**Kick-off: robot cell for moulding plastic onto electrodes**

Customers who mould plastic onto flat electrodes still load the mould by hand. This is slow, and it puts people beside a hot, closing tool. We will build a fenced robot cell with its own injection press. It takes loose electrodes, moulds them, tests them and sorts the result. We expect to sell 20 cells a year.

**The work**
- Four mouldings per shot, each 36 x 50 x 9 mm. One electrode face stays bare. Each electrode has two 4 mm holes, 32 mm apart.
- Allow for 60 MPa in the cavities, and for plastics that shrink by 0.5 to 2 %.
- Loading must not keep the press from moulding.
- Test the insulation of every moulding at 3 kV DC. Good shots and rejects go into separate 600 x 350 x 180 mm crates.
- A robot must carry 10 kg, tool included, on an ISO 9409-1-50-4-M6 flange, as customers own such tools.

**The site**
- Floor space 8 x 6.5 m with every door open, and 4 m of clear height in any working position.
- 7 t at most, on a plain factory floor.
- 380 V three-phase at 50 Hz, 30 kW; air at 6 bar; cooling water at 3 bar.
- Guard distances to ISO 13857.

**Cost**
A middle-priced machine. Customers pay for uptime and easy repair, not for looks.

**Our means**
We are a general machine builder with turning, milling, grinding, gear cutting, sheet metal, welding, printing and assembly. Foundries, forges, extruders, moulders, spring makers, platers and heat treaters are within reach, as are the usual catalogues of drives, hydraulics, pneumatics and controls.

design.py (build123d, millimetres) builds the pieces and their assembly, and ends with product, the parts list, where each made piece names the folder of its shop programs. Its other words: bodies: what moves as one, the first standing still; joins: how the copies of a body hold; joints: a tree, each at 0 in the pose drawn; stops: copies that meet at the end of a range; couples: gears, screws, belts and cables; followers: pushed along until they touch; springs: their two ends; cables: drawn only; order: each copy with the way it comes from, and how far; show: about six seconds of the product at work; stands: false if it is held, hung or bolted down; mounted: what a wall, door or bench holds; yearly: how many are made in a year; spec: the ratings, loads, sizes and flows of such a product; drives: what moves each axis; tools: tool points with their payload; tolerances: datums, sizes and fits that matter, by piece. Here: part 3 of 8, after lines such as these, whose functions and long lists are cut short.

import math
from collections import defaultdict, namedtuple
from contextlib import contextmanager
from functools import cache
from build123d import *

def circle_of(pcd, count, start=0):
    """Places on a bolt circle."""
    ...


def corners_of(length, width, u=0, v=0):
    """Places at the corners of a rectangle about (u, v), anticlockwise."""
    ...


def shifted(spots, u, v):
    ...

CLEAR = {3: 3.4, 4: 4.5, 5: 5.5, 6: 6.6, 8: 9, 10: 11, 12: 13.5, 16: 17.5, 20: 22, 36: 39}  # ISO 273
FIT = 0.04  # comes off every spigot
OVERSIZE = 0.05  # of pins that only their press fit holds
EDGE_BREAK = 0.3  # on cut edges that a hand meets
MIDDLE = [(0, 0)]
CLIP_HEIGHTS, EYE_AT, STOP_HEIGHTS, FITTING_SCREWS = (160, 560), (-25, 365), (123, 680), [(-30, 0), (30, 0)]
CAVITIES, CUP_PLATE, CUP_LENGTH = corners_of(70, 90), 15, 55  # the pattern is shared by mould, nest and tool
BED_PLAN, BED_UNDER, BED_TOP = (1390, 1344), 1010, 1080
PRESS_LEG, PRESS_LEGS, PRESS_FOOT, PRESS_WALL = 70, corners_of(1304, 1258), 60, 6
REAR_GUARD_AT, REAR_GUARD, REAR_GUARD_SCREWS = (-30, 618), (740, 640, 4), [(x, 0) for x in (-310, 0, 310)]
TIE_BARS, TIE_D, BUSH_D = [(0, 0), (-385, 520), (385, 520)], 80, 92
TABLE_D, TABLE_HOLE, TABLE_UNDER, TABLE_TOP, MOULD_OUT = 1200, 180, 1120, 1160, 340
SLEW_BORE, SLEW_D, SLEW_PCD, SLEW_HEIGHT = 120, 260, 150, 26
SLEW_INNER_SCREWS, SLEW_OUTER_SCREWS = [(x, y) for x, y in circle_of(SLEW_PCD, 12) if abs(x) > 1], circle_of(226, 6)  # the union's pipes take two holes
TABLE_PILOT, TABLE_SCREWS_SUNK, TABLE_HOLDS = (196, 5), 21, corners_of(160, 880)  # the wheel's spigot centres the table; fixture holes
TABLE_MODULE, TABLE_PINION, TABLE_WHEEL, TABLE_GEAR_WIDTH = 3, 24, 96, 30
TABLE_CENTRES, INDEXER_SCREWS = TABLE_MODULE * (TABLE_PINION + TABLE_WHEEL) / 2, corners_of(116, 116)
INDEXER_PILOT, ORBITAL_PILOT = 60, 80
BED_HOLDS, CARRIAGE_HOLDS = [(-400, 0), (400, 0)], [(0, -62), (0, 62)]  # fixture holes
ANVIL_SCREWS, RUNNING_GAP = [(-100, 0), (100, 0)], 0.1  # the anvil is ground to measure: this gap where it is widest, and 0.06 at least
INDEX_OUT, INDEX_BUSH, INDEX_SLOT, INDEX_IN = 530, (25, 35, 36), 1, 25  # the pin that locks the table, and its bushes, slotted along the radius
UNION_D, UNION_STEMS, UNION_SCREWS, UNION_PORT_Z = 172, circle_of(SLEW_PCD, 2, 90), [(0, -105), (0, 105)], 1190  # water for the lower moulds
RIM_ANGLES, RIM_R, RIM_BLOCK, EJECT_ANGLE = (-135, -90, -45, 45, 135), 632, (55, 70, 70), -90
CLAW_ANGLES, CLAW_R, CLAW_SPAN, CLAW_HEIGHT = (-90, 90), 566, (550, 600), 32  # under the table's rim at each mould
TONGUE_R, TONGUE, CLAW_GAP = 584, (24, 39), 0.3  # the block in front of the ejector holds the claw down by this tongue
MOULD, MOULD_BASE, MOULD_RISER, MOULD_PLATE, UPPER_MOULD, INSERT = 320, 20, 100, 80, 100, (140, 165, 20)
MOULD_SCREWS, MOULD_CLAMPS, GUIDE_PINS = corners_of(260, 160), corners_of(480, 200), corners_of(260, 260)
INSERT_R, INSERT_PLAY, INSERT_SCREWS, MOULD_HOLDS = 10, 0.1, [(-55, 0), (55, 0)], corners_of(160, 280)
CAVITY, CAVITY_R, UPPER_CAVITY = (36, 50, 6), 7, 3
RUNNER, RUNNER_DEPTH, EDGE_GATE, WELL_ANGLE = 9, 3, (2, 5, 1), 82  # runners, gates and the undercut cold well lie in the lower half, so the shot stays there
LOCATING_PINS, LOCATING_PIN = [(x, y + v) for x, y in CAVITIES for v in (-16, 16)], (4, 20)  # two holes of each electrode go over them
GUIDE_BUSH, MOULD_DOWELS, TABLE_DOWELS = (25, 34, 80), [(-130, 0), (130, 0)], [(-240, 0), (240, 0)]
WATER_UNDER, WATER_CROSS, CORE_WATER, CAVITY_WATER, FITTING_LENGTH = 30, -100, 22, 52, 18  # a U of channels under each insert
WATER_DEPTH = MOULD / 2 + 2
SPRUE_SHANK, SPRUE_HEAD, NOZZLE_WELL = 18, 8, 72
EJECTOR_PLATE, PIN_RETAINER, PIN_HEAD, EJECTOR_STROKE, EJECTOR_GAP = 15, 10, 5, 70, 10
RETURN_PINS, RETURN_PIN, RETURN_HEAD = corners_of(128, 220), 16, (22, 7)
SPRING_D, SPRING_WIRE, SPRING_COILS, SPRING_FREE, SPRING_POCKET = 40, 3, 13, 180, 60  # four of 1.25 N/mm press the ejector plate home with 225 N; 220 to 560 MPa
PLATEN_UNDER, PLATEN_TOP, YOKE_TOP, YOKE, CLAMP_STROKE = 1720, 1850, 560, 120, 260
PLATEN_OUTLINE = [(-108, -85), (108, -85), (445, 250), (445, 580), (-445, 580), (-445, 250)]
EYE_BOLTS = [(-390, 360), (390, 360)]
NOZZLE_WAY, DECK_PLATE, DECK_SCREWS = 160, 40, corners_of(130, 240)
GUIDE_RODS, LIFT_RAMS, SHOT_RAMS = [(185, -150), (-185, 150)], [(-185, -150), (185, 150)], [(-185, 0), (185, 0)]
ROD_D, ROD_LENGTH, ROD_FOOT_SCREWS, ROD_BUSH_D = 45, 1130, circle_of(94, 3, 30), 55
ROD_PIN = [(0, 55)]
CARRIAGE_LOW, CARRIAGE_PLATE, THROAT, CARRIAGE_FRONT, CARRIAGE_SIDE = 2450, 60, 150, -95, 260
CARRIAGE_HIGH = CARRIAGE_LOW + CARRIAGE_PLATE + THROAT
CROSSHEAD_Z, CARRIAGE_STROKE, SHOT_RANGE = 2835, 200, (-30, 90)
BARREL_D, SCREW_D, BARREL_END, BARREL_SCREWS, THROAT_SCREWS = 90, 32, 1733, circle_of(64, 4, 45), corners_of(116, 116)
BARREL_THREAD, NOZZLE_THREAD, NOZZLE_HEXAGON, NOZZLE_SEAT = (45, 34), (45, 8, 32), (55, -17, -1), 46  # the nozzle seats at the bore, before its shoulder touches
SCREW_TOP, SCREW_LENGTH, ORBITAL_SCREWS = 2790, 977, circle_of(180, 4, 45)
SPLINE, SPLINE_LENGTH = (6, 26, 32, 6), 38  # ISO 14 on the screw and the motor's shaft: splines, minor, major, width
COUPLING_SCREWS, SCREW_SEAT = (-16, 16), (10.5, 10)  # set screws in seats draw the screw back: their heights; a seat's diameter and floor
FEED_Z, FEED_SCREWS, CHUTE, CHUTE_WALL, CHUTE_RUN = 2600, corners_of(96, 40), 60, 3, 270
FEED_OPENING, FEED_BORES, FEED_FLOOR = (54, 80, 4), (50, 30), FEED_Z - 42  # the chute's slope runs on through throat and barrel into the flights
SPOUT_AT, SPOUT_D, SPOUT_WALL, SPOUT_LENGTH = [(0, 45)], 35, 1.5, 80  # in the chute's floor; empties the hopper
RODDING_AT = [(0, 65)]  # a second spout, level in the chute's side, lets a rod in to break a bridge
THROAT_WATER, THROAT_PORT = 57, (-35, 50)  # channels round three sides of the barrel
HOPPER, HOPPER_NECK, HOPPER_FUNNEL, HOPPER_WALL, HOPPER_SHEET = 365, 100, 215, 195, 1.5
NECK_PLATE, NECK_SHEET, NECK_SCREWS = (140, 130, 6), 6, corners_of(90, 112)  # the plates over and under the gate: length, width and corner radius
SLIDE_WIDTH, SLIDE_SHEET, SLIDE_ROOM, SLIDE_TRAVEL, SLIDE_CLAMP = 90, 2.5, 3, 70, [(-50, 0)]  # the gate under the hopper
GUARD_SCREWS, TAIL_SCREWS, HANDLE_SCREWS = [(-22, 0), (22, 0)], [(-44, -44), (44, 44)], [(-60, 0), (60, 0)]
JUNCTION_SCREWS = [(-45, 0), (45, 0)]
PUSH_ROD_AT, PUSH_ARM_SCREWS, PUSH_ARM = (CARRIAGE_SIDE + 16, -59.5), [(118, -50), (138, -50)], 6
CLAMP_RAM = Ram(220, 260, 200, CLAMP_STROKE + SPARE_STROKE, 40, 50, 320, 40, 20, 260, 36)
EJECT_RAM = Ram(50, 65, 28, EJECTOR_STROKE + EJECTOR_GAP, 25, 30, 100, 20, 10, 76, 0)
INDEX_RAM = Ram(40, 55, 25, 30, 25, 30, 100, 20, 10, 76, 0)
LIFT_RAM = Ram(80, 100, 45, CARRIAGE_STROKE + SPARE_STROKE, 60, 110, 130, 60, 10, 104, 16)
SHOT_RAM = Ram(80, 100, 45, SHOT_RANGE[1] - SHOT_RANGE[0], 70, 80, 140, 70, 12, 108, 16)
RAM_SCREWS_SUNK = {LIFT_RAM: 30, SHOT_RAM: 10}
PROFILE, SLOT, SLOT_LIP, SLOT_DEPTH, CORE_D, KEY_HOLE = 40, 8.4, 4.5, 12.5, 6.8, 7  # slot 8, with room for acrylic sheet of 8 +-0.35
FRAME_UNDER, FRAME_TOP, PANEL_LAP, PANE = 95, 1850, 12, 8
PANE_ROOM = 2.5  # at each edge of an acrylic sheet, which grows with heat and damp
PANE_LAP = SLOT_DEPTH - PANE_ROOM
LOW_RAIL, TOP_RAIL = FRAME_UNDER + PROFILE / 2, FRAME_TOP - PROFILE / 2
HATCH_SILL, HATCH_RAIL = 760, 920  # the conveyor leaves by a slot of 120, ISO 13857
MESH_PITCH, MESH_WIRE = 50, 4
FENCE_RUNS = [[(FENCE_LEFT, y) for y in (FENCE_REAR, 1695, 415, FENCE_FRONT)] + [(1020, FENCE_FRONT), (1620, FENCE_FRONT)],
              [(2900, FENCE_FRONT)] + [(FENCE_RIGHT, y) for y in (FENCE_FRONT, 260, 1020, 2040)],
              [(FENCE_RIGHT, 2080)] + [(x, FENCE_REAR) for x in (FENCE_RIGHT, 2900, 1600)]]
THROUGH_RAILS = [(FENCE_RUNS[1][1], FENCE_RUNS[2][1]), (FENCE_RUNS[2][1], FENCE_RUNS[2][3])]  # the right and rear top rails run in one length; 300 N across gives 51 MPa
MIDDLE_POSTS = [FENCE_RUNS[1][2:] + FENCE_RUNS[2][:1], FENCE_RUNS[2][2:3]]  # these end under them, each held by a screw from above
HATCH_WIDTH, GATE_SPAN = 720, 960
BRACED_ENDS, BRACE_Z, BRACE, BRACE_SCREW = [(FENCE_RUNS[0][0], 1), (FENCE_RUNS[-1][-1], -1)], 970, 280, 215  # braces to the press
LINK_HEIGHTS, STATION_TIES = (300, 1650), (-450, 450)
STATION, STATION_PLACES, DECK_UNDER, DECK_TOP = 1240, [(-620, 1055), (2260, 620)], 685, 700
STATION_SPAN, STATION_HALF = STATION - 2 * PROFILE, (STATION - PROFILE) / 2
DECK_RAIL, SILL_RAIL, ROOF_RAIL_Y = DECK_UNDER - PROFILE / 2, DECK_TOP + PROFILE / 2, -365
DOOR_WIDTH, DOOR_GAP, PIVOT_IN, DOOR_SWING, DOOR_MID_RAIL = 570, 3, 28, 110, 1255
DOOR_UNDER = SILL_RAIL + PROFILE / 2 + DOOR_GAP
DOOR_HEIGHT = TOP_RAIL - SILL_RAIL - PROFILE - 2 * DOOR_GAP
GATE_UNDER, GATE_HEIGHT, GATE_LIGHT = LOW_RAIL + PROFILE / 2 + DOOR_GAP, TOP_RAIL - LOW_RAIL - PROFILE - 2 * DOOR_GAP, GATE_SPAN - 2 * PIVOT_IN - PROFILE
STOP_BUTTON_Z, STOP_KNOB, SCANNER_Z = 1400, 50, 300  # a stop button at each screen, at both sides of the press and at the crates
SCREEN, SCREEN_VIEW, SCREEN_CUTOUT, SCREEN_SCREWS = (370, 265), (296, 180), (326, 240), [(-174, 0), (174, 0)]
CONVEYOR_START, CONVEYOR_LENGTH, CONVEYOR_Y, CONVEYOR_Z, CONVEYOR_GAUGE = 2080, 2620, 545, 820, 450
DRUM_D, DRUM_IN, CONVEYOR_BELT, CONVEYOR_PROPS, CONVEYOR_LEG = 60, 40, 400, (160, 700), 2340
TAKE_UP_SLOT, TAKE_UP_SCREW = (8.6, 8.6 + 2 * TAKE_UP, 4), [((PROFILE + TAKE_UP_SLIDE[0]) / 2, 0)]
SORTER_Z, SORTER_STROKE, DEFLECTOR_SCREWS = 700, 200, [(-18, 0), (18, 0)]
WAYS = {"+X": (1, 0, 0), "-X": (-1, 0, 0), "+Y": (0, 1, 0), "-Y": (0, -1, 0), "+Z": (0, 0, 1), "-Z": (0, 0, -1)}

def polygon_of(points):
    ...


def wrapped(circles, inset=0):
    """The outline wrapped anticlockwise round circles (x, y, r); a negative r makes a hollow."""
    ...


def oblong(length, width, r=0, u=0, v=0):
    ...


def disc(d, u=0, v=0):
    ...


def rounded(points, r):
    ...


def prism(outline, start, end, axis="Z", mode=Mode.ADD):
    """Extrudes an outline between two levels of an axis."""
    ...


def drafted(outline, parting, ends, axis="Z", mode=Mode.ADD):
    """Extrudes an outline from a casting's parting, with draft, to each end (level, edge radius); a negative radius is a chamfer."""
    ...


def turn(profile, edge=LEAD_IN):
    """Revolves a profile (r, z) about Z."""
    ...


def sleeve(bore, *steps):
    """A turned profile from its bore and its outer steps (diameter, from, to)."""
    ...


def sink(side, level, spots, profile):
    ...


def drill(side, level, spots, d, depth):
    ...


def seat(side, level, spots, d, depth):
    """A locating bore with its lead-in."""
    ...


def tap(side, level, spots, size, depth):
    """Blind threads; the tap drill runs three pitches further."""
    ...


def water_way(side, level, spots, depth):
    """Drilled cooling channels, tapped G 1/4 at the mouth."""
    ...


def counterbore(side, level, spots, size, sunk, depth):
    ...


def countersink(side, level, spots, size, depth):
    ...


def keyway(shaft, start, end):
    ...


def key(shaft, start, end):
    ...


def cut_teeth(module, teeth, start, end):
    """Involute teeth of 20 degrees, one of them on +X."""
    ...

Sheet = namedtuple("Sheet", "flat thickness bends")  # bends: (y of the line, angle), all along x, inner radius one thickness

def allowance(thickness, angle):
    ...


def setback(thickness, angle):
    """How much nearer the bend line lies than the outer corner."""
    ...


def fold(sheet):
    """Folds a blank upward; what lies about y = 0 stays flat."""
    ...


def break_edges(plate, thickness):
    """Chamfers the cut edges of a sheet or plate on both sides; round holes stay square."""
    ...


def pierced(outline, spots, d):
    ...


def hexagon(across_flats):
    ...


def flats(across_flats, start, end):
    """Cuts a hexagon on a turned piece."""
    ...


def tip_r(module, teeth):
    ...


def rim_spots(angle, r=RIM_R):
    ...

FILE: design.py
def make_bed():
    thickness = BED_TOP - BED_UNDER
    with BuildPart() as bed:
        prism(oblong(*BED_PLAN, 6), 0, thickness)
        break_edges(bed, thickness)
        countersink("+Z", thickness, PRESS_LEGS, 12, thickness)
        seat("+Z", thickness, TIE_BARS, BUSH_D, thickness)
        seat("-Z", 0, [(TABLE_CENTRES, 0)], INDEXER_PILOT, thickness)
        tap("+Z", thickness, SLEW_INNER_SCREWS + shifted(ANVIL_SCREWS, 0, MOULD_OUT) + [s for a in RIM_ANGLES for s in rim_spots(a)], 10, 24)
        tap("+Z", thickness, [(-530, -530), (530, -530)], 36, 40)  # for lifting eyes
        tap("+Z", thickness, corners_of(1200, 75, v=-520), 16, 30)
        tap("-Z", 0, shifted(INDEXER_SCREWS, TABLE_CENTRES, 0), 12, 28)
        tap("-Z", 0, corners_of(CLAMP_RAM.pitch, CLAMP_RAM.pitch, 0, MOULD_OUT), CLAMP_RAM.screw, 34)
        for ram, out in ((EJECT_RAM, MOULD_OUT), (INDEX_RAM, INDEX_OUT)):
            tap("-Z", 0, corners_of(ram.pitch, ram.pitch, 0, -out), ram.screw, 24)
        seat("+Z", thickness, [(0, -INDEX_OUT)], GUIDE_BUSH[1], thickness)
        drill("+Z", thickness, UNION_STEMS, CLEAR[10], thickness)
        tap("+Z", thickness, shifted(REAR_GUARD_SCREWS, *REAR_GUARD_AT), 8, 18)
        drill("+Z", thickness, [(0, -MOULD_OUT)], 32, thickness)
        drill("+Z", thickness, BED_HOLDS, CLEAR[8], thickness)
    return bed.part


def rear_guard_sheet():
    width, height, t = REAR_GUARD
    line = 27 - setback(t, 90)
    length = 15 + line + height - setback(t, 90)
    return Sheet(pierced(oblong(width, length, 5, v=length / 2 - 15), REAR_GUARD_SCREWS, CLEAR[8]), t, [(line, 90)])


def make_rear_guard():
    """Stands behind the closing mould."""
    with BuildPart() as guard:
        fold(rear_guard_sheet())
        break_edges(guard, REAR_GUARD[2])
    return guard.part


TIE_BUSH = sleeve(TIE_D + 0.2, (BUSH_D + 0.06, -68, 0), (SLEW_BORE - FIT, 0, 6))  # pressing in closes the bore by 0.05; the middle one's collar centres the slewing ring


def make_tie_bush():
    with BuildPart() as bush:
        turn(TIE_BUSH)
    return bush.part


def ram_length(ram):
    return 2 * ram.cap + ram.piston + ram.stroke


def switch_spots(ram):
    """Where the piston stands at each end of its stroke."""
    return [(0, ram.cap + ram.piston / 2 + z) for z in (0, ram.stroke)]


SWITCH_THREAD, SWITCH_SUNK, SWITCH_LENGTH = 5, 2, 45  # end switches M12 x 1, on spot faces


def make_end_switch():
    with BuildPart() as switch:
        turn(sleeve(0, (12, -SWITCH_THREAD, 0), (14, 0, SWITCH_LENGTH)), 0)
        prism(hexagon(17), 0, 8)
    return switch.part


def make_ram_barrel(ram):
    """The flange's outer face is z = 0."""
    length = ram_length(ram)
    with BuildPart() as barrel:
        prism(disc(ram.od), ram.plate, length)
        drill("+Z", length - ram.cap, MIDDLE, ram.bore, length - 2 * ram.cap)
        if ram not in (EJECT_RAM, INDEX_RAM):
            drill("+Z", length, MIDDLE, ram.rod + 0.1, ram.cap)
        else:
            drill("-Z", 0, MIDDLE, ram.rod + 0.1, ram.cap)
            sink("+X", ram.od / 2, switch_spots(ram), sleeve(0, (12, -10, -SWITCH_SUNK), (21, -SWITCH_SUNK, 0)))
    return barrel.part


def make_ram_flange(ram):
    with BuildPart() as flange:
        prism(oblong(ram.flange, ram.flange, 12), 0, ram.plate)
        drill("+Z", ram.plate, corners_of(ram.pitch, ram.pitch), CLEAR[ram.screw], ram.plate)
        if ram is LIFT_RAM:
            counterbore("+Z", ram.plate, corners_of(ram.pitch, ram.pitch), ram.screw, RAM_SCREWS_SUNK[ram], ram.plate)
        if ram is SHOT_RAM:
            counterbore("-Z", 0, corners_of(ram.pitch, ram.pitch), ram.screw, RAM_SCREWS_SUNK[ram], ram.plate)
            turn(sleeve(ram.rod + 0.1, (ram.od, -12, 0)), 0)  # the gland
        if ram in (EJECT_RAM, INDEX_RAM, SHOT_RAM):
            drill("-Z", 0, MIDDLE, ram.rod + 0.1, ram.plate)
    return flange.part


def make_ram_body(ram):
    """Barrel and flange of the cylinders under the bed are one."""
    parts = [make_ram_barrel(ram), make_ram_flange(ram)]
    with BuildPart() as body:
        add(parts)
    return body.part


def make_ram_rod(ram, out, start, end):
    """The piston stands out from the flange's end of its stroke; the rod runs from start to its working end."""
    low = ram.cap + out
    with BuildPart() as rod:
        prism(disc(ram.bore - 0.1), low, low + ram.piston)
        prism(disc(ram.rod), min(start, end), max(start, end))
        if ram.thread:
            drill("+Z" if end > start else "-Z", end, MIDDLE, ram.thread, 2 * ram.thread)
    return rod.part


def make_index_pin():
    ram, tip = INDEX_RAM, BED_UNDER - TABLE_UNDER - INDEX_IN
    r, piston, end = (ram.rod - FIT) / 2, ram.bore / 2 - 0.05, ram.cap + ram.piston
    with BuildPart() as pin:
        turn([(0, tip), (r - 2.5, tip), (r, tip + 10), (r, ram.cap), (piston, ram.cap), (piston, end), (0, end)], 0)
    return pin.part


CLAMP_ROD, EJECT_ROD = BED_UNDER - YOKE_TOP, BED_UNDER - TABLE_UNDER - 2 + EJECTOR_GAP
LIFT_ROD, SHOT_TOP = CARRIAGE_HIGH - PLATEN_TOP - DECK_PLATE, CARRIAGE_HIGH + CARRIAGE_PLATE + SHOT_RAM.plate


# ================================================================ press: table and moulds
def make_slewing_ring_inner():
    with BuildPart() as ring:
        turn([(SLEW_BORE / 2, 0), (93, 0), (93, 8), (98, 13), (93, 18), (93, 24), (SLEW_BORE / 2, 24)])
        counterbore("+Z", 24, circle_of(SLEW_PCD, 12), 10, 11, 24)
    return ring.part


def make_slewing_ring_outer():
    with BuildPart() as ring:
        turn([(93.1, 2), ((SLEW_D - FIT) / 2, 2), ((SLEW_D - FIT) / 2, SLEW_HEIGHT), (93.1, SLEW_HEIGHT), (93.1, 18), (98.1, 13), (93.1, 8)])
        drill("+Z", SLEW_HEIGHT, SLEW_OUTER_SCREWS, 10, 24)
    return ring.part


UNION_Z = BED_TOP + SLEW_HEIGHT - 2
UNION_STEM = UNION_Z - BED_UNDER + 20


def make_union_core():
    """Stands round the middle tie bar; its two pipes go down through spare holes of the slewing ring."""
    with BuildPart() as core:
        turn(sleeve(TIE_D + 4, (UNION_D, 0, 8), (120, 8, 96), (130, 96, 100)))
        for spot in UNION_STEMS:
            prism(disc(10, *spot), -UNION_STEM, 0)
        drill("-Z", -UNION_STEM, UNION_STEMS, 6.5, UNION_STEM)
    return core.part


def make_union_ring():
    with BuildPart() as ring:
        prism(oblong(30, 234, 8), TABLE_TOP - UNION_Z, TABLE_TOP - UNION_Z + 8)
        prism(disc(UNION_D), 9, 95)
        drill("+Z", 95, MIDDLE, 120.2, 95)
        drill("+Z", 95, UNION_SCREWS, CLEAR[6], 95)
    return ring.part


WHEEL_SPIGOT_R, WHEEL_TOP = TABLE_PILOT[0] / 2 - FIT, TABLE_GEAR_WIDTH + TABLE_PILOT[1]
TABLE_WHEEL_BLANK = [(SLEW_D / 2, 0), (tip_r(TABLE_MODULE, TABLE_WHEEL), 0), (tip_r(TABLE_MODULE, TABLE_WHEEL), TABLE_GEAR_WIDTH),
                     (WHEEL_SPIGOT_R, TABLE_GEAR_WIDTH), (WHEEL_SPIGOT_R, WHEEL_TOP), (TABLE_HOLE / 2, WHEEL_TOP), (TABLE_HOLE / 2, 16), (SLEW_D / 2, 16)]
TABLE_PINION_BLANK = sleeve(40, (58, -16, 0), (2 * tip_r(TABLE_MODULE, TABLE_PINION), 0, TABLE_GEAR_WIDTH - 2))


def make_table_wheel():
    with BuildPart() as wheel:
        turn(TABLE_WHEEL_BLANK)
        drill("+Z", TABLE_GEAR_WIDTH, SLEW_OUTER_SCREWS, CLEAR[10], 14)
        cut_teeth(TABLE_MODULE, TABLE_WHEEL, 0, TABLE_GEAR_WIDTH)
    return wheel.part


def make_table_pinion():
    with BuildPart() as pinion:
        turn(TABLE_PINION_BLANK)
        keyway(40, -16, TABLE_GEAR_WIDTH)
        drill("+X", 29, [(0, -8)], 6, 7)
        cut_teeth(TABLE_MODULE, TABLE_PINION, 0, TABLE_GEAR_WIDTH - 2)
    return pinion.part


def make_index_motor():
    with BuildPart() as motor:
        prism(oblong(142, 142, 10), 0, 16)
        turn(sleeve(0, (INDEXER_PILOT - FIT, -10, 0), (136, 0, 150)))
        prism(oblong(120, 120, 35), 150, 350)
        sink("+Z", 0, MIDDLE, sleeve(0, (40.1, -10, 30), (70.2, 30, 70)))
        drill("+Z", 16, INDEXER_SCREWS, CLEAR[12], 16)
    return motor.part


def make_index_shaft():
    with BuildPart() as shaft:
        turn(sleeve(0, (40 - FIT, -106, 30.1), (70, 30.1, 69.9)))
        key(40, -104, -64)
    return shaft.part


def make_anvil():
    """Takes the clamp force from under the table, whose ring bears only what bends it through the gap. The faces of bed and table that it meets are ground and left bare."""
    top = TABLE_UNDER - BED_TOP - RUNNING_GAP
    with BuildPart() as anvil:
        prism(oblong(MOULD, MOULD, 20), 0, top)
        countersink("+Z", top, ANVIL_SCREWS, 10, top)
    return anvil.part


def make_table():
    thickness = TABLE_TOP - TABLE_UNDER
    with BuildPart() as table:
        turn(sleeve(0, (TABLE_D, 0, thickness)), EDGE_BREAK)
        drill("+Z", thickness, MIDDLE, TABLE_HOLE, thickness)
        seat("-Z", 0, MIDDLE, TABLE_PILOT[0], TABLE_PILOT[1] + 1)
        counterbore("+Z", thickness, SLEW_OUTER_SCREWS, 10, TABLE_SCREWS_SUNK, thickness)
        drill("+Z", thickness, TABLE_HOLDS, CLEAR[8], thickness)
        tap("-Z", 0, [spot for angle in CLAW_ANGLES for spot in rim_spots(angle, CLAW_R)], 10, 31)
        for y in (-MOULD_OUT, MOULD_OUT):
            drill("+Z", thickness, [(0, y)], 40, thickness)
            drill("+Z", thickness, shifted(MOULD_CLAMPS, 0, y), 12, thickness)
            seat("+Z", thickness, shifted(TABLE_DOWELS, 0, y), 16, thickness)
        seat("+Z", thickness, [(0, -INDEX_OUT), (0, INDEX_OUT)], INDEX_BUSH[1], thickness)
        tap("+Z", thickness, UNION_SCREWS, 6, 14)
    return table.part

def make_rim_block():
    with BuildPart() as block:
        prism(oblong(*RIM_BLOCK[:2], u=RIM_R), 0, RIM_BLOCK[2])
        countersink("+Z", RIM_BLOCK[2], rim_spots(0), 10, RIM_BLOCK[2])
    return block.part


RIM_INNER, RIM_OUTER = RIM_R - RIM_BLOCK[0] / 2, RIM_R + RIM_BLOCK[0] / 2
CLAW_STEP, CLAW_TOE = TONGUE_R - 2, BED_TOP + TONGUE[0] - CLAW_GAP - TABLE_UNDER


def make_hold_down_block():
    """A rim block that takes the ejector's thrust off the slewing ring."""
    low, high = TONGUE
    with BuildPart() as block:
        add(make_rim_block())
        prism(oblong(RIM_INNER - TONGUE_R, RIM_BLOCK[1], u=(RIM_INNER + TONGUE_R) / 2), low, high)
    return block.part


def make_table_claw():
    heel, toe = CLAW_SPAN
    side = [(heel, 0), (heel, -CLAW_HEIGHT), (toe, -CLAW_HEIGHT), (toe, CLAW_TOE), (CLAW_STEP, CLAW_TOE), (CLAW_STEP, 0)]
    with BuildPart() as claw:
        prism(polygon_of(side), -RIM_BLOCK[1] / 2, RIM_BLOCK[1] / 2, "Y")
        countersink("-Z", -CLAW_HEIGHT, rim_spots(0, CLAW_R), 10, CLAW_HEIGHT)
    return claw.part


def make_index_bush():
    """Locates across its slot only, which lies along Y."""
    bore, d, length = INDEX_BUSH
    with BuildPart() as bush:
        turn(sleeve(0, (d, 0, length)), 0.3)
        prism(wrapped([(0, s * INDEX_SLOT / 2, bore / 2) for s in (-1, 1)]), 0, length, mode=Mode.SUBTRACT)
    return bush.part


def make_mould_base():
    with BuildPart() as plate:
        prism(rounded([(-180, -222), (180, -222), (290, -150), (290, 140), (170, 215), (-170, 215), (-290, 140), (-290, -150)], 5), 0, MOULD_BASE)
        break_edges(plate, MOULD_BASE)
        drill("+Z", MOULD_BASE, MOULD_CLAMPS + corners_of(240, 380) + corners_of(80, 380), CLEAR[12], MOULD_BASE)
        drill("+Z", MOULD_BASE, MOULD_SCREWS, 12, MOULD_BASE)
        seat("+Z", MOULD_BASE, MOULD_DOWELS + TABLE_DOWELS, 16, MOULD_BASE)
        drill("+Z", MOULD_BASE, MIDDLE, 33, MOULD_BASE)
    return plate.part


def make_mould_riser():
    with BuildPart() as riser:
        prism(oblong(60, MOULD), 0, MOULD_RISER)
        drill("+Z", MOULD_RISER, [(0, y) for _, y in MOULD_SCREWS[1:3]], CLEAR[12], MOULD_RISER)
        seat("+Z", MOULD_RISER, MIDDLE, 16, MOULD_RISER)
    return riser.part


def insert_pocket(level):
    prism(oblong(*INSERT[:2], INSERT_R), level - INSERT[2] + 5, level, mode=Mode.SUBTRACT)
    tap("+Z", level - INSERT[2] + 5, INSERT_SCREWS, 8, 22)


def cooling_loop(top, half):
    """Two channels and a cross hole, each drilled from both ends; the water comes and goes on the +X side, and the other mouths are plugged."""
    for sign, level in (("+", MOULD / 2), ("-", -MOULD / 2)):
        water_way(sign + "X", level, [(y, top - WATER_UNDER) for y in (-half, half)], WATER_DEPTH)
        water_way(sign + "Y", level, [(WATER_CROSS, top - WATER_UNDER)], WATER_DEPTH)


def make_core_plate():
    with BuildPart() as plate:
        prism(oblong(MOULD, MOULD, 5), 0, MOULD_PLATE)
        insert_pocket(MOULD_PLATE)
        counterbore("+Z", MOULD_PLATE, MOULD_SCREWS, 12, 18, MOULD_PLATE)
        seat("+Z", MOULD_PLATE, GUIDE_PINS, GUIDE_BUSH[1], MOULD_PLATE)
        seat("+Z", MOULD_PLATE, MOULD_DOWELS, 16, MOULD_PLATE)
        seat("+Z", MOULD_PLATE, RETURN_PINS, RETURN_PIN, MOULD_PLATE)
        drill("-Z", 0, RETURN_PINS, SPRING_D + 2, SPRING_POCKET)
        drill("+Z", MOULD_PLATE, CAVITIES + MIDDLE, 8.5, MOULD_PLATE)
        cooling_loop(MOULD_PLATE, CORE_WATER)
        drill("+Z", MOULD_PLATE, MOULD_HOLDS, CLEAR[8], MOULD_PLATE)
    return plate.part


def make_cavity_plate():
    """The upper mould, face up."""
    top = UPPER_MOULD - 10
    with BuildPart() as plate:
        prism(oblong(MOULD, MOULD, 5), 0, top)
        insert_pocket(top)
        countersink("+Z", top, MOULD_SCREWS, 12, top)
        seat("+Z", top, GUIDE_PINS, 25, top)
        drill("+Z", top, MOULD_HOLDS, CLEAR[8], top)
        drill("+Z", top, MIDDLE, NOZZLE_WELL, top)
        seat("+Z", top, MOULD_DOWELS, 16, top)
        cooling_loop(top, CAVITY_WATER)
    return plate.part


def mould_insert(depth):
    length, width, top = INSERT
    prism(oblong(length - INSERT_PLAY, width - INSERT_PLAY, INSERT_R), 0, top)
    for spot in CAVITIES:
        drafted(oblong(*CAVITY[:2], CAVITY_R, *spot), top, [(top - depth, 0)], mode=Mode.SUBTRACT)
    counterbore("+Z", top, INSERT_SCREWS, 8, 9, top)


def runners():
    x, y = CAVITIES[2]
    return [oblong(RUNNER, 2 * y + RUNNER - 1, 4)] + [oblong(2 * (x - EDGE_GATE[0]) - CAVITY[0], RUNNER, 4, v=v) for v in (-y, y)]


def gates():
    x, y = CAVITIES[2]
    return [oblong(2 * x - CAVITY[0] + 8, EDGE_GATE[1], 2, v=v) for v in (-y, y)]


WELL_FLOOR, WELL_NECK = INSERT[2] - CAVITY[2], INSERT[2] - RUNNER_DEPTH - 0.5
WELL_D = 8 + 2 * (WELL_NECK - WELL_FLOOR) / math.tan(math.radians(WELL_ANGLE))


def make_core_insert():
    top = INSERT[2]
    with BuildPart() as insert:
        mould_insert(CAVITY[2])
        for outlines, depth in ((runners(), RUNNER_DEPTH), (gates(), EDGE_GATE[2])):
            for outline in outlines:
                drafted(outline, top, [(top - depth, 0)], mode=Mode.SUBTRACT)
        drill("+Z", top, CAVITIES + MIDDLE, 8, top)
        sink("+Z", 0, MIDDLE, [(0, WELL_FLOOR), (WELL_D / 2, WELL_FLOOR), (4, WELL_NECK), (0, WELL_NECK)])  # pulls the sprue
        drill("+Z", top, LOCATING_PINS, LOCATING_PIN[0], top)
    return insert.part


def make_locating_pin():
    r, length = (LOCATING_PIN[0] + OVERSIZE / 2) / 2, LOCATING_PIN[1]
    with BuildPart() as pin:
        turn([(0, 0), (r, 0), (r, length - 3), (0.6, length), (0, length)], 0.3)
    return pin.part


def make_cavity_insert():
    top = INSERT[2]
    with BuildPart() as insert:
        mould_insert(UPPER_CAVITY)
        drill("+Z", top, MIDDLE, SPRUE_SHANK, top)
    return insert.part


def make_sprue_bush():
    shank, length = (SPRUE_SHANK + 0.04) / 2, INSERT[2]
    with BuildPart() as bush:
        turn([(3.25, -SPRUE_HEAD), (19, -SPRUE_HEAD), (19, 0), (shank, 0), (shank, length), (4, length)], 0)
    return bush.part


GUIDE_PIN = [(0, -40), (12.525, -40), (12.525, 0), (12.48, 2), (12.48, 50), (9, 60), (0, 60)]
KNOCK_OUT = sleeve(0, (30 - FIT, TABLE_UNDER + 2 - TABLE_TOP - MOULD_BASE, 0), (25.06, 0, EJECTOR_PLATE))
EJECTOR_PIN, EJECTOR_PLAN = MOULD_RISER + MOULD_PLATE + 5 - CAVITY[2], (190, MOULD - 10, 5)


def make_guide_pin():
    with BuildPart() as pin:
        turn(GUIDE_PIN)
    return pin.part


def make_knockout_stud():
    with BuildPart() as stud:
        turn(KNOCK_OUT)
    return stud.part


def make_ejector_plate():
    with BuildPart() as plate:
        prism(oblong(*EJECTOR_PLAN), 0, EJECTOR_PLATE)
        drill("-Z", 0, MOULD_HOLDS, 8, EJECTOR_PLATE)
        seat("-Z", 0, MIDDLE, 25, EJECTOR_PLATE)
    return plate.part


def make_pin_retainer():
    """Keeps the pins' heads on the ejector plate."""
    with BuildPart() as plate:
        prism(oblong(*EJECTOR_PLAN), 0, PIN_RETAINER)
        sink("-Z", 0, CAVITIES + MIDDLE, sleeve(0, (8.5, -PIN_RETAINER, -PIN_HEAD), (15, -PIN_HEAD, 0)))
        sink("-Z", 0, RETURN_PINS, sleeve(0, (RETURN_PIN + 0.2, -PIN_RETAINER, -RETURN_HEAD[1]), (RETURN_HEAD[0] + 1, -RETURN_HEAD[1], 0)))
        countersink("+Z", PIN_RETAINER, MOULD_HOLDS, 8, PIN_RETAINER)
    return plate.part


def make_ejector_pin():
    with BuildPart() as pin:
        turn(sleeve(0, (14, EJECTOR_PLATE, EJECTOR_PLATE + PIN_HEAD), (8 - FIT, EJECTOR_PLATE + PIN_HEAD, EJECTOR_PIN)), 0.3)
    return pin.part


def make_return_pin():
    """Guides the ejector plate; the closing mould pushes it home if the springs have not."""
    head = EJECTOR_PLATE + RETURN_HEAD[1]
    with BuildPart() as pin:
        turn(sleeve(0, (RETURN_HEAD[0], EJECTOR_PLATE, head), (RETURN_PIN - FIT, head, MOULD_RISER + MOULD_PLATE + 9.9)), 0.3)
    return pin.part


SPRING_FITTED = MOULD_RISER + SPRING_POCKET - EJECTOR_PLATE - PIN_RETAINER


def make_return_spring():
    with BuildPart() as spring:
        turn(sleeve(SPRING_D - 2 * SPRING_WIRE, (SPRING_D, 0, SPRING_FITTED)), 0)
    return spring.part


# ================================================================ press: clamp
def make_tie_bar():
    length = PLATEN_UNDER - YOKE_TOP
    with BuildPart() as bar:
        prism(disc(TIE_D), 0, length)
        tap("+Z", length, MIDDLE, 36, 65)
        tap("-Z", 0, MIDDLE, 36, 65)
    return bar.part


def make_yoke():
    with BuildPart() as yoke:
        prism(wrapped([(*TIE_BARS[k], 80) for k in (0, 2, 1)]), 0, YOKE)
        drill("+Z", YOKE, TIE_BARS + [(0, MOULD_OUT)], CLEAR[36], YOKE)
    return yoke.part


def make_platen():
    thickness = PLATEN_TOP - PLATEN_UNDER
    with BuildPart() as platen:
        prism(rounded(PLATEN_OUTLINE, 10), 0, thickness)
        break_edges(platen, thickness)
        drill("+Z", thickness, [(0, MOULD_OUT)], NOZZLE_WAY, thickness)
        drill("+Z", thickness, TIE_BARS[1:], 62, thickness)
        countersink("+Z", thickness, TIE_BARS[:1], 36, thickness)
        tap("+Z", thickness, EYE_BOLTS, 24, 40)
        tap("+Z", thickness, shifted(DECK_SCREWS, 0, MOULD_OUT), 16, 34)
        tap("-Z", 0, shifted(MOULD_SCREWS, 0, MOULD_OUT), 12, 24)
        drill("-Z", 0, shifted(MOULD_DOWELS, 0, MOULD_OUT), 16, 20)
        tap("-Y", PLATEN_OUTLINE[0][1], shifted(FITTING_SCREWS, 0, 50), 6, 14)
    return platen.part


def make_platen_sensor():
    with BuildPart() as switch:
        prism(oblong(84, 70, 4), 0, 45)
        counterbore("+Z", 45, FITTING_SCREWS, 6, 35, 45)
    return switch.part


# The waisted studs are stretched to 300 kN with a hydraulic tensioner, against 216 kN from the clamp, so the joints stay shut.
STUD_THREADS, STUD_WAIST, STUD_END = [(36, -60, -9), (60, 122, 315)], 30.5, (53, 315, 340)  # the lower thread runs out into the waist
TIE_STUD = sleeve(0, STUD_THREADS[0], (STUD_WAIST, -6, 90), STUD_THREADS[1], STUD_END)
TIE_NUT = sleeve(60, (116, 0, 90))


def make_tie_stud():
    with BuildPart() as stud:
        turn(TIE_STUD, 2)
        drill("+X", STUD_END[0] / 2, [(0, STUD_END[1] + 10)], 14, STUD_END[0])  # for the tommy bar that runs the stud in
    return stud.part


def make_tie_nut():
    with BuildPart() as nut:
        turn(TIE_NUT, 2)
        for side in ("+X", "+Y"):  # for the tommy bar that runs the nut down under the tensioner
            drill(side, 58, [(0, 60)], 14, 14)
    return nut.part


def make_eye_bolt():
    with BuildPart() as bolt:
        turn([(0, -36), (12, -36), (12, 0), (30, 0), (30, 8), (16, 26), (0, 26)], 0)
        with Locations(Plane.YZ.shift_origin((0, 0, 80))):
            Torus(56, 13)
    return bolt.part


# ================================================================ press: injection unit
def make_injection_deck():
    lobes = [(185, -150, 72), (330, 0, -90), (185, 150, 84), (0, 260, -100), (-185, 150, 72), (-330, 0, -90), (-185, -150, 84), (0, -260, -100)]
    with BuildPart() as deck:
        prism(wrapped(lobes), 0, DECK_PLATE)
        break_edges(deck, DECK_PLATE)
        drill("+Z", DECK_PLATE, MIDDLE, NOZZLE_WAY, DECK_PLATE)
        drill("+Z", DECK_PLATE, DECK_SCREWS, CLEAR[16], DECK_PLATE)
        for rod, ram in zip(GUIDE_RODS, LIFT_RAMS):
            tap("+Z", DECK_PLATE, shifted(ROD_FOOT_SCREWS, *rod) + corners_of(LIFT_RAM.pitch, LIFT_RAM.pitch, *ram), 10, 24)
    return deck.part


ROD_FOOT = sleeve(ROD_D - 0.08, (116, 0, 20), (72, 20, 90))
ROD_BUSH = sleeve(ROD_D + 0.25, (ROD_BUSH_D + 0.08, -CARRIAGE_PLATE, 0), (64, 0, 4))  # 0.14 of play is left after pressing in and chroming
ROD_CAP = [(CLEAR[16] / 2, 0), (33, 0), (33, 45), (13, 45), (13, 30), (CLEAR[16] / 2, 30)]


def make_rod_foot():
    with BuildPart() as foot:
        turn(ROD_FOOT, 1)
        drill("+Z", 20, ROD_FOOT_SCREWS, CLEAR[10], 20)
        drill("+X", 40, ROD_PIN, 8, 80)
    return foot.part


def make_guide_rod():
    with BuildPart() as rod:
        prism(disc(ROD_D), 0, ROD_LENGTH)
        tap("+Z", ROD_LENGTH, MIDDLE, 10, 24)
        drill("+X", 40, ROD_PIN, 8, 80)
    return rod.part


def make_rod_washer():
    with BuildPart() as washer:
        prism(disc(54), 0, 10)
        countersink("+Z", 10, MIDDLE, 10, 10)
    return washer.part


def make_rod_bush():
    with BuildPart() as bush:
        turn(ROD_BUSH)
    return bush.part


def make_rod_cap():
    with BuildPart() as cap:
        turn(ROD_CAP, 1)
    return cap.part


def carriage_plate(plate, half):
    """half: the front half of an outline that is the same when turned half round."""
    prism(rounded(half + [(-x, -y) for x, y in half], 18), 0, CARRIAGE_PLATE)
    break_edges(plate, CARRIAGE_PLATE)
    drill("+Z", CARRIAGE_PLATE, SHOT_RAMS, SHOT_RAM.od + 3, CARRIAGE_PLATE)
    seat("+Z", CARRIAGE_PLATE, GUIDE_RODS, ROD_BUSH_D, CARRIAGE_PLATE)
    drill("+Z", CARRIAGE_PLATE, CARRIAGE_HOLDS, CLEAR[8], CARRIAGE_PLATE)


GUIDE_LUG = [(135, CARRIAGE_FRONT), (135, -198), (235, -198), (235, -95), (CARRIAGE_SIDE, -70)]


def make_lower_carriage():
    with BuildPart() as plate:
        carriage_plate(plate, [(-CARRIAGE_SIDE, -70), (-120, -70), (-80, CARRIAGE_FRONT), *GUIDE_LUG])
        drill("+Z", CARRIAGE_PLATE, MIDDLE, BARREL_D + 6, CARRIAGE_PLATE)
        countersink("-Z", 0, THROAT_SCREWS, 12, CARRIAGE_PLATE)
        tap("-Z", 0, [s for ram in SHOT_RAMS for s in shifted(TAIL_SCREWS, *ram)], 8, 22)
        tap("-Y", CARRIAGE_FRONT, shifted(GUARD_SCREWS, 0, 30), 6, 14)
        tap("-X", -CARRIAGE_SIDE, shifted(JUNCTION_SCREWS, 0, 30), 6, 14)
        tap("+X", CARRIAGE_SIDE, [(-50, 30)], 6, 14)
    return plate.part


def make_upper_carriage():
    with BuildPart() as plate:
        carriage_plate(plate, [(-x, y) for x, y in GUIDE_LUG[::-1]] + GUIDE_LUG)
        drill("+Z", CARRIAGE_PLATE, MIDDLE, SCREW_D + 2, CARRIAGE_PLATE)
        drill("+Z", CARRIAGE_PLATE, LIFT_RAMS, CLEAR[16], CARRIAGE_PLATE)
        countersink("+Z", CARRIAGE_PLATE, THROAT_SCREWS + BARREL_SCREWS, 12, CARRIAGE_PLATE)
        tap("+Z", CARRIAGE_PLATE, [s for ram in SHOT_RAMS for s in corners_of(SHOT_RAM.pitch, SHOT_RAM.pitch, *ram)], SHOT_RAM.screw, 24)
        tap("+X", CARRIAGE_SIDE, [(-50, 30)], 6, 14)
    return plate.part


def feed_way(d, level):
    """The axis of a feed bore where it meets the barrel's, Z up the slope, in a piece whose foot stands at a level."""
    return Pos(0, 0, FEED_FLOOR - THROAT / 2 + d / math.sqrt(2) - level) * Rot(45, 0, 0)


THROAT_FEED, BARREL_FEED = feed_way(FEED_BORES[0], CARRIAGE_HIGH - THROAT), feed_way(FEED_BORES[1], BARREL_END)


def make_feed_throat():
    with BuildPart() as throat:
        prism(oblong(THROAT, THROAT), 0, THROAT)
        seat("-Z", 0, MIDDLE, BARREL_D + 0.1, THROAT)
        tap("+Z", THROAT, THROAT_SCREWS, 12, 24)
        tap("-Z", 0, THROAT_SCREWS, 12, 24)
        with Locations(THROAT_FEED):
            drill("+Z", THROAT, MIDDLE, FEED_BORES[0], THROAT)
        tap("-Y", -THROAT / 2, shifted(FEED_SCREWS, 0, FEED_Z - CARRIAGE_HIGH + THROAT), 8, 16)
        y, z = THROAT_PORT
        water_way("+Y", THROAT / 2, [(-THROAT_WATER, z), (THROAT_WATER, z)], THROAT / 2 - y + 6)
        water_way("+X", THROAT / 2, [(THROAT_WATER, z)], THROAT / 2 + THROAT_WATER + 6)
        for side, level in (("-X", -THROAT / 2), ("+X", THROAT / 2)):
            water_way(side, level, [THROAT_PORT], THROAT / 2 - THROAT_WATER + 6)
    return throat.part


def make_barrel():
    """Reamed from both ends; the cone at the foot of the thread is lapped to the nozzle."""
    length = CARRIAGE_HIGH - BARREL_END
    with BuildPart() as barrel:
        turn(sleeve(SCREW_D, (BARREL_D, 0, length)), 0)
        tap("-Z", 0, MIDDLE, *BARREL_THREAD)
        tap("+Z", length, BARREL_SCREWS, 12, 24)
        with Locations(BARREL_FEED):
            drill("+Z", BARREL_D, MIDDLE, FEED_BORES[1], BARREL_D)
    return barrel.part


NOZZLE_TIP = PLATEN_UNDER - UPPER_MOULD + 5 + INSERT[2] + SPRUE_HEAD - BARREL_END
NOZZLE = [(3, NOZZLE_TIP), (9, NOZZLE_TIP),
          *sleeve(0, (50, -50, NOZZLE_HEXAGON[1]), (63, *NOZZLE_HEXAGON[1:]), (41, NOZZLE_HEXAGON[2], NOZZLE_THREAD[1]), NOZZLE_THREAD, (41, NOZZLE_THREAD[2], NOZZLE_SEAT - 2.7))[1:-1],
          (SCREW_D / 2, NOZZLE_SEAT), (3, NOZZLE_SEAT)]


def make_nozzle():
    with BuildPart() as nozzle:
        turn(NOZZLE, 0)
        sink("+Z", NOZZLE_SEAT, MIDDLE, [(0, 3 - SCREW_D / 2), (3, 3 - SCREW_D / 2), (SCREW_D / 2, 0), (0, 0)])  # leads the melt in
        flats(*NOZZLE_HEXAGON)
    return nozzle.part


def spline_section(play=0):
    count, minor, major, width = SPLINE
    with BuildSketch(mode=Mode.PRIVATE) as section:
        with PolarLocations(0, count // 2):
            Rectangle(major, width - play)
        Circle(major / 2 - 4 * play, mode=Mode.INTERSECT)
        Circle((minor - play) / 2)
    return section.face()


def splined_end(end, way):
    """A shaft's end in the coupling; way is 1 if the shaft goes on upward."""
    d, floor = SCREW_SEAT
    prism(spline_section(FIT), *sorted((end, end + way * SPLINE_LENGTH)))
    for side, level in (("+X", SCREW_D), ("-X", -SCREW_D)):
        drill(side, level, [(0, end + COUPLING_SCREWS[way > 0])], d, SCREW_D - floor)


def make_feed_screw():
    lead, turns, root, crest = SCREW_D, 24, 11, SCREW_D / 2 - 0.09
    low = 40 - SCREW_LENGTH
    section = Plane.XZ * polygon_of([(root - 1, 0), (crest - 0.02, 0), (crest - 0.02, 4), (root - 1, 4)])
    flight = Solid.sweep(section, Wire([Edge.make_helix(lead, lead, root)]), is_frenet=True)
    with BuildPart() as screw:
        turn([(0, -SCREW_LENGTH - 10), (crest, low - 25), (crest, low - 1), (root, low - 1), (root, low + turns * lead + 6), (crest, low + turns * lead + 6),
              (crest, -SPLINE_LENGTH), (0, -SPLINE_LENGTH)], 0)
        splined_end(0, -1)
        add([Pos(0, 0, low + k * lead) * Rot(0, 0, 90) * flight for k in range(turns)], clean=False)
    return screw.part


def make_band_heater():
    with BuildPart() as band:
        turn(sleeve(BARREL_D, (BARREL_D + 14, 0, 110)))
        prism(oblong(36, 24, 3, v=BARREL_D / 2 + 14), 30, 80)
    return band.part


GUARD_SHEET, GUARD_DROP = 1.5, 520


def barrel_guard_sheet():
    facet = 2 * (GUARD_SHEET - CARRIAGE_FRONT) * math.tan(math.pi / 8) - 2 * setback(GUARD_SHEET, 45)
    edge, tab = 2.5 * facet, facet / 2 - 5
    flat = polygon_of([(-GUARD_DROP, -edge), (-2, -edge), (-2, -tab), (50, -tab), (50, tab), (-2, tab), (-2, edge), (-GUARD_DROP, edge)])
    return Sheet(pierced(flat, [(30, x) for x, _ in GUARD_SCREWS], CLEAR[6]), GUARD_SHEET, [(s * k * facet, 45) for k in (1.5, 0.5) for s in (-1, 1)])


def make_barrel_guard():
    with BuildPart() as guard:
        fold(barrel_guard_sheet())
        break_edges(guard, GUARD_SHEET)
    return guard.part


def make_tail_guide():
    with BuildPart() as guide:
        prism(oblong(110, 110), 0, 100)
        drill("+Z", 100, MIDDLE, SHOT_RAM.rod + 1, 100)
        countersink("+Z", 100, [(x, -y) for x, y in TAIL_SCREWS], 8, 100)
    return guide.part


def make_crosshead():
    with BuildPart() as head:
        prism(wrapped([(*SHOT_RAMS[0], 48), (0, -10, 100), (*SHOT_RAMS[1], 48), (0, 10, 100)]), 0, CARRIAGE_PLATE)
        break_edges(head, CARRIAGE_PLATE)
        drill("+Z", CARRIAGE_PLATE, SHOT_RAMS, CLEAR[16], CARRIAGE_PLATE)
        seat("+Z", CARRIAGE_PLATE, MIDDLE, ORBITAL_PILOT, CARRIAGE_PLATE)
        tap("+Z", CARRIAGE_PLATE, ORBITAL_SCREWS, 12, 28)
        tap("+Z", CARRIAGE_PLATE, PUSH_ARM_SCREWS, 5, 10)
        drill("+Z", CARRIAGE_PLATE, CARRIAGE_HOLDS, CLEAR[8], CARRIAGE_PLATE)
    return head.part


def make_screw_motor():
    with BuildPart() as motor:
        turn(sleeve(0, (ORBITAL_PILOT - FIT, -40, 0), (206, 0, 16), (156, 16, 170)), 2)
        sink("+Z", 0, MIDDLE, sleeve(0, (40.1, -40, 10), (80.2, 10, 50)))
        drill("+Z", 16, ORBITAL_SCREWS, CLEAR[12], 16)
    return motor.part


def make_screw_motor_shaft():
    end = SCREW_TOP - CROSSHEAD_Z - CARRIAGE_PLATE
    with BuildPart() as shaft:
        turn(sleeve(0, (40 - FIT, end + SPLINE_LENGTH, 10.1), (80, 10.1, 49.9)))
        splined_end(end, 1)
    return shaft.part


COUPLING_D = 100
COUPLING = sleeve(SPLINE[1], (COUPLING_D, 1 - SPLINE_LENGTH, -3), (COUPLING_D - 8, -3, 3), (COUPLING_D, 3, SPLINE_LENGTH - 1))


def make_screw_coupling():
    """Its splines carry the torque; the shafts butt inside it and carry the thrust."""
    with BuildPart() as coupling:
        turn(COUPLING, 1)
        prism(spline_section(), -SPLINE_LENGTH, SPLINE_LENGTH, mode=Mode.SUBTRACT)
        drill("+X", COUPLING_D / 2, [(0, z) for z in COUPLING_SCREWS], 10, COUPLING_D)
    return coupling.part


def make_heater_box():
    with BuildPart() as box:
        prism(oblong(170, 230, 5, -25, 55), 0, 80)
        counterbore("+Z", 80, JUNCTION_SCREWS, 6, 70, 80)
    return box.part


def make_stroke_transducer():
    span = CARRIAGE_HIGH - CARRIAGE_LOW
    with BuildPart() as body:
        prism(oblong(28, span + 120, 3, v=span / 2 + 40), 0, 32)
        counterbore("+Z", 32, [(0, 0), (0, span)], 6, 22, 32)
        drill("+Y", span + 100, [(PUSH_ROD_AT[1] + 50, 16)], 5.1, 200)
    return body.part


def make_transducer_rod():
    with BuildPart() as rod:
        turn(sleeve(0, (5, -250, -14), (10, -14, 0)))
        drill("+Z", 0, MIDDLE, 5, 9)
    return rod.part


def make_transducer_arm():
    """Ties the transducer's rod to the crosshead."""
    with BuildPart() as arm:
        prism(wrapped([(*PUSH_ARM_SCREWS[0], 12), (*PUSH_ROD_AT, 12)]), 0, PUSH_ARM)
        drill("+Z", PUSH_ARM, PUSH_ARM_SCREWS + [PUSH_ROD_AT], CLEAR[5], PUSH_ARM)
    return arm.part


def neck_plate(length):
    prism(oblong(*NECK_PLATE), 0, NECK_SHEET)
    prism(oblong(FEED_OPENING[0] - 2, length, 4), 0, NECK_SHEET, mode=Mode.SUBTRACT)


def make_hopper_collar():
    with BuildPart() as collar:
        neck_plate(70)
        drill("+Z", NECK_SHEET, NECK_SCREWS, 6, NECK_SHEET)
    return collar.part


def make_gate_plate():
    with BuildPart() as plate:
        neck_plate(74)
        drill("+Z", NECK_SHEET, NECK_SCREWS, CLEAR[6], NECK_SHEET)
        drill("+Z", NECK_SHEET, SLIDE_CLAMP, 6, NECK_SHEET)
    return plate.part


def make_gate_guide():
    length, width, _ = NECK_PLATE
    inner = SLIDE_WIDTH / 2 + 0.2
    with BuildPart() as guide:
        prism(oblong(length, width / 2 - inner, 1, v=(width / 2 + inner) / 2), 0, SLIDE_ROOM)
        drill("+Z", SLIDE_ROOM, NECK_SCREWS[2:], CLEAR[6], SLIDE_ROOM)
    return guide.part


def make_gate_slide():
    """Drawn open; the shoulders at its ends stop on the guides."""
    near, far = NECK_PLATE[0] / 2, NECK_PLATE[0] / 2 + SLIDE_TRAVEL
    with BuildPart() as slide:
        prism(oblong(near + far, SLIDE_WIDTH, u=(near - far) / 2), 0, SLIDE_SHEET)
        prism(oblong(12, SLIDE_WIDTH + 24, 3, near + 6), 0, SLIDE_SHEET)
        prism(oblong(40, SLIDE_WIDTH + 24, 3, -far - 20), 0, SLIDE_SHEET)
        prism(oblong(22, 76, 10, -far - 19), 0, SLIDE_SHEET, mode=Mode.SUBTRACT)  # grip
        prism(oblong(FEED_OPENING[0] - 2, 72, 4), 0, SLIDE_SHEET, mode=Mode.SUBTRACT)
    return slide.part


def make_thumb_screw():
    """Its tip is z = 0."""
    with BuildPart() as screw:
        turn(sleeve(0, (6, 0, 16), (24, 16, 21)))
    return screw.part


def make_chute_flange():
    with BuildPart() as flange:
        prism(oblong(120, 110, 6), 0, 6)
        prism(oblong(*FEED_OPENING), 0, 6, mode=Mode.SUBTRACT)
        drill("+Z", 6, FEED_SCREWS, CLEAR[8], 6)
    return flange.part


CHUTE_LENGTH = CHUTE_RUN * math.sqrt(2)


def make_chute():
    with BuildPart() as chute:
        prism(polygon_of([(-CHUTE / 2, CHUTE / 2), (CHUTE / 2, -CHUTE / 2), (CHUTE / 2, CHUTE_LENGTH + CHUTE / 2), (-CHUTE / 2, CHUTE_LENGTH - CHUTE / 2)]), -CHUTE / 2, CHUTE / 2, "Y")
        prism(oblong(CHUTE - 2 * CHUTE_WALL, CHUTE - 2 * CHUTE_WALL), -CHUTE, CHUTE_LENGTH + CHUTE, mode=Mode.SUBTRACT)
        drill("+X", CHUTE / 2, SPOUT_AT, SPOUT_D - 2 * SPOUT_WALL, CHUTE_WALL)
        drill("+Y", CHUTE / 2, RODDING_AT, SPOUT_D - 2 * SPOUT_WALL, CHUTE_WALL)
    return chute.part


def make_drain_spout():
    with BuildPart() as spout:
        turn(sleeve(SPOUT_D - 2 * SPOUT_WALL, (SPOUT_D, 0, SPOUT_LENGTH)), 0)
    return spout.part


def make_spout_cap():
    with BuildPart() as cap:
        turn(sleeve(0, (SPOUT_D + 6, -15, 3)), 1)
        drill("-Z", -15, MIDDLE, SPOUT_D - 0.6, 15)
    return cap.part


def hopper_side_sheet():
    """Four of these meet at their inner edges and are welded outside."""
    run, half = (HOPPER - HOPPER_NECK) / 2, HOPPER / 2 - HOPPER_SHEET - 0.25
    angle, slant = math.degrees(math.atan2(run, HOPPER_FUNNEL)), math.hypot(run, HOPPER_FUNNEL)
    line, zone = HOPPER_WALL / 2, allowance(HOPPER_SHEET, angle) / 2
    right = [(half, -line), (half, line + zone), (half - run, line + slant)]
    return Sheet(polygon_of(right + [(-x, y) for x, y in right[::-1]]), HOPPER_SHEET, [(line, angle)])


def make_hopper_side():
    with BuildPart() as side:
        fold(hopper_side_sheet())
    return side.part


def hopper_lid_sheet():
    line = HOPPER / 2 + 4 - setback(HOPPER_SHEET, 90)
    return Sheet(pierced(oblong(HOPPER + 10, 2 * line + 20), HANDLE_SCREWS, CLEAR[6]), HOPPER_SHEET, [(line, 90), (-line, 90)])


def make_hopper_lid():
    with BuildPart() as lid:
        fold(hopper_lid_sheet())
        break_edges(lid, HOPPER_SHEET)
    return lid.part


def make_lid_handle():
    x = HANDLE_SCREWS[1][0]
    with BuildPart() as handle:
        with BuildLine(Plane.XZ):
            FilletPolyline((-x, 0), (-x, 40), (x, 40), (x, 0), radius=14)
        sweep(disc(12, -x))
        drill("-Z", 0, HANDLE_SCREWS, 6, 14)
    return handle.part


# ================================================================ frames
@cache
def slotted_section():
    """Profile 40 x 40, slot 8."""
    lip, floor = PROFILE / 2 - SLOT_LIP, PROFILE / 2 - SLOT_DEPTH
    half = [(floor, -5), (lip - 3, -10), (lip, -10), (lip, -SLOT / 2), (PROFILE, -SLOT / 2)]
    with BuildSketch() as section:
        RectangleRounded(PROFILE, PROFILE, 2)
        with PolarLocations(0, 4):
            Polygon(*half, *[(x, -y) for x, y in half[::-1]], align=None, mode=Mode.SUBTRACT)
        with GridLocations(30, 30, 2, 2):
            Rectangle(6, 6, mode=Mode.SUBTRACT)
        Circle(CORE_D / 2, mode=Mode.SUBTRACT)
    return section.face()


def rail(length, cross_holes=(), d=KEY_HOLE):
    """Both ends are tapped for the button screws whose heads slide in the posts' slots."""
    with BuildPart() as profile:
        prism(slotted_section(), 0, length)
        drill("+Z", length, MIDDLE, 8, 20)
        drill("-Z", 0, MIDDLE, 8, 20)
        for side, z in cross_holes:
            drill(side, PROFILE / 2, [(0, z)], d, PROFILE)
    return profile.part


def post(top, rails, carries=False):
    """Tapped for its foot, with a way for the key at each rail."""
    with BuildPart() as profile:
        prism(slotted_section(), 0, top - FRAME_UNDER)
        tap("-Z", 0, MIDDLE, 12, 15)
        if carries:
            drill("+Z", top - FRAME_UNDER, MIDDLE, 8, 20)
        for side in ("+X", "+Y"):
            drill(side, PROFILE / 2, [(0, z - FRAME_UNDER) for z in rails], KEY_HOLE, PROFILE)
    return profile.part


def stile(height, rails=(), leads=()):
    with BuildPart() as profile:
        prism(slotted_section(), 0, height)
        drill("+X", PROFILE / 2, [(0, z) for z in (PROFILE / 2, *rails, height - PROFILE / 2)], KEY_HOLE, PROFILE)
        for z in leads:
            drill("+Y", PROFILE / 2, [(0, z)], KEY_HOLE, PROFILE)
    return profile.part


def fence_span(run, k):
    return math.dist(*FENCE_RUNS[run][k:k + 2]) - PROFILE


def make_fence_post():
    return post(FRAME_TOP, (LOW_RAIL, TOP_RAIL))


def make_end_post():
    return post(FRAME_TOP, (LOW_RAIL, BRACE_Z, TOP_RAIL))


def make_fence_brace():
    return rail(BRACE, [("+X", BRACE_SCREW)])


def make_middle_post():
    """All are drilled alike, so that any two can frame the conveyor's hatch."""
    return post(FRAME_TOP - PROFILE, (LOW_RAIL, HATCH_SILL, HATCH_RAIL), carries=True)


def make_station_post():
    return post(FRAME_TOP, (LOW_RAIL, DECK_RAIL, SILL_RAIL, TOP_RAIL))


def make_station_leg():
    return post(DECK_TOP, (LOW_RAIL, DECK_RAIL))


def make_conveyor_leg():
    return post(CONVEYOR_Z - PROFILE / 2, (SORTER_Z,), carries=True)


def through_rail(k):
    start, end = THROUGH_RAILS[k]
    return rail(math.dist(start, end) - PROFILE, [("+Y", math.dist(start, spot) - PROFILE / 2) for spot in MIDDLE_POSTS[k]], SLOT)


def make_rail_3040():
    return through_rail(0)


def make_rail_2560():
    return through_rail(1)


def make_rail_1365():
    return rail(fence_span(0, 0))


def make_rail_1240():
    return rail(fence_span(0, 1), [("+X", STATION / 2 + x) for x in STATION_TIES])


def make_rail_355():
    return rail(fence_span(0, 2))


def make_rail_960():
    return rail(GATE_SPAN)


def make_rail_864():
    return rail(GATE_LIGHT)


def make_rail_560():
    return rail(fence_span(0, 4))

def make_rail_1260():
    return rail(fence_span(1, 0))


def make_rail_200():
    return rail(fence_span(1, 1))


def make_rail_720():
    return rail(fence_span(1, 2))


def make_rail_980():
    return rail(fence_span(1, 3))


def make_rail_1160():
    return rail(STATION_SPAN)


def make_rail_490():
    return rail(DOOR_WIDTH - 2 * PROFILE)


def make_rail_410():
    return rail(CONVEYOR_GAUGE - PROFILE)


def make_roof_side_rail():
    return rail(STATION_SPAN, [("+X", STATION_SPAN / 2 + ROOF_RAIL_Y)])


def drilled_beam():
    return rail(CONVEYOR_LENGTH, [("+X", DRUM_IN), ("+X", CONVEYOR_LENGTH - DRUM_IN)] + [("+Y", z) for z in (*CONVEYOR_PROPS, CONVEYOR_LEG)], SLOT)


def make_conveyor_beam():
    """The idler's hole is opened to a slot."""
    profile = drilled_beam()
    with BuildPart() as beam:
        add(profile)
        prism(oblong(*TAKE_UP_SLOT, v=DRUM_IN), -PROFILE / 2, PROFILE / 2, "X", Mode.SUBTRACT)
    return beam.part


def make_conveyor_prop():
    return rail(CONVEYOR_Z - PROFILE / 2 - DECK_TOP)


def make_door_stile():
    return stile(DOOR_HEIGHT)


def make_screen_door_stile():
    return stile(DOOR_HEIGHT, [DOOR_MID_RAIL - DOOR_UNDER], [STOP_BUTTON_Z + STOP_KNOB - DOOR_UNDER])


def make_gate_stile():
    return stile(GATE_HEIGHT)


def make_mesh(span, height):
    """Welded mesh with an edge strip that fills the slot; the wires are drawn square."""
    width, height = span + 2 * PANEL_LAP, height + 2 * PANEL_LAP

    def openings(size):
        count = math.ceil((size / 2 - 20) / MESH_PITCH)
        wires = [10 - size / 2, *(MESH_PITCH * k for k in range(1 - count, count)), size / 2 - 10]
        return [(b - a - MESH_WIRE, (a + b) / 2) for a, b in zip(wires, wires[1:])]

    cells = [Wire.make_polygon(corners_of(w, h, x, y)) for w, x in openings(width) for h, y in openings(height)]
    with BuildPart() as mesh:
        prism(oblong(width, height), -PANE / 2, PANE / 2)
        prism(oblong(width - 16, height - 16), -PANE / 2, PANE / 2, mode=Mode.SUBTRACT)
        extrude(Pos(0, 0, -1.5) * Face(oblong(width - 8, height - 8).outer_wire(), cells), 3, dir=WAYS["+Z"], clean=False)
    return mesh.part


MESH_HEIGHT = TOP_RAIL - LOW_RAIL - PROFILE


def pane(width, height, cutout=None, notches=(), lap=PANE_LAP):
    """Fills an opening and laps into the slots round it."""
    with BuildPart() as sheet:
        prism(oblong(width + 2 * lap, height + 2 * lap), -PANE / 2, PANE / 2)
        if cutout:
            prism(oblong(*cutout, 2), -PANE, PANE, mode=Mode.SUBTRACT)
            drill("+Z", PANE, SCREEN_SCREWS, CLEAR[4], 2 * PANE)
        for x in notches:
            prism(oblong(PROFILE + 2 * PANE_ROOM, PROFILE + 2 * PANE_ROOM, 0, x, (height + PROFILE) / 2), -PANE, PANE, mode=Mode.SUBTRACT)
    return sheet.part


DOOR_LIGHT = DOOR_WIDTH - 2 * PROFILE
LOW_LIGHT = DOOR_MID_RAIL - DOOR_UNDER - 1.5 * PROFILE


def make_door_pane():
    return pane(DOOR_LIGHT, DOOR_HEIGHT - 2 * PROFILE)


def make_half_pane():
    return pane(DOOR_LIGHT, LOW_LIGHT)


def make_fascia():
    return pane(DOOR_LIGHT, DOOR_HEIGHT - 3 * PROFILE - LOW_LIGHT, SCREEN_CUTOUT, lap=PANEL_LAP)
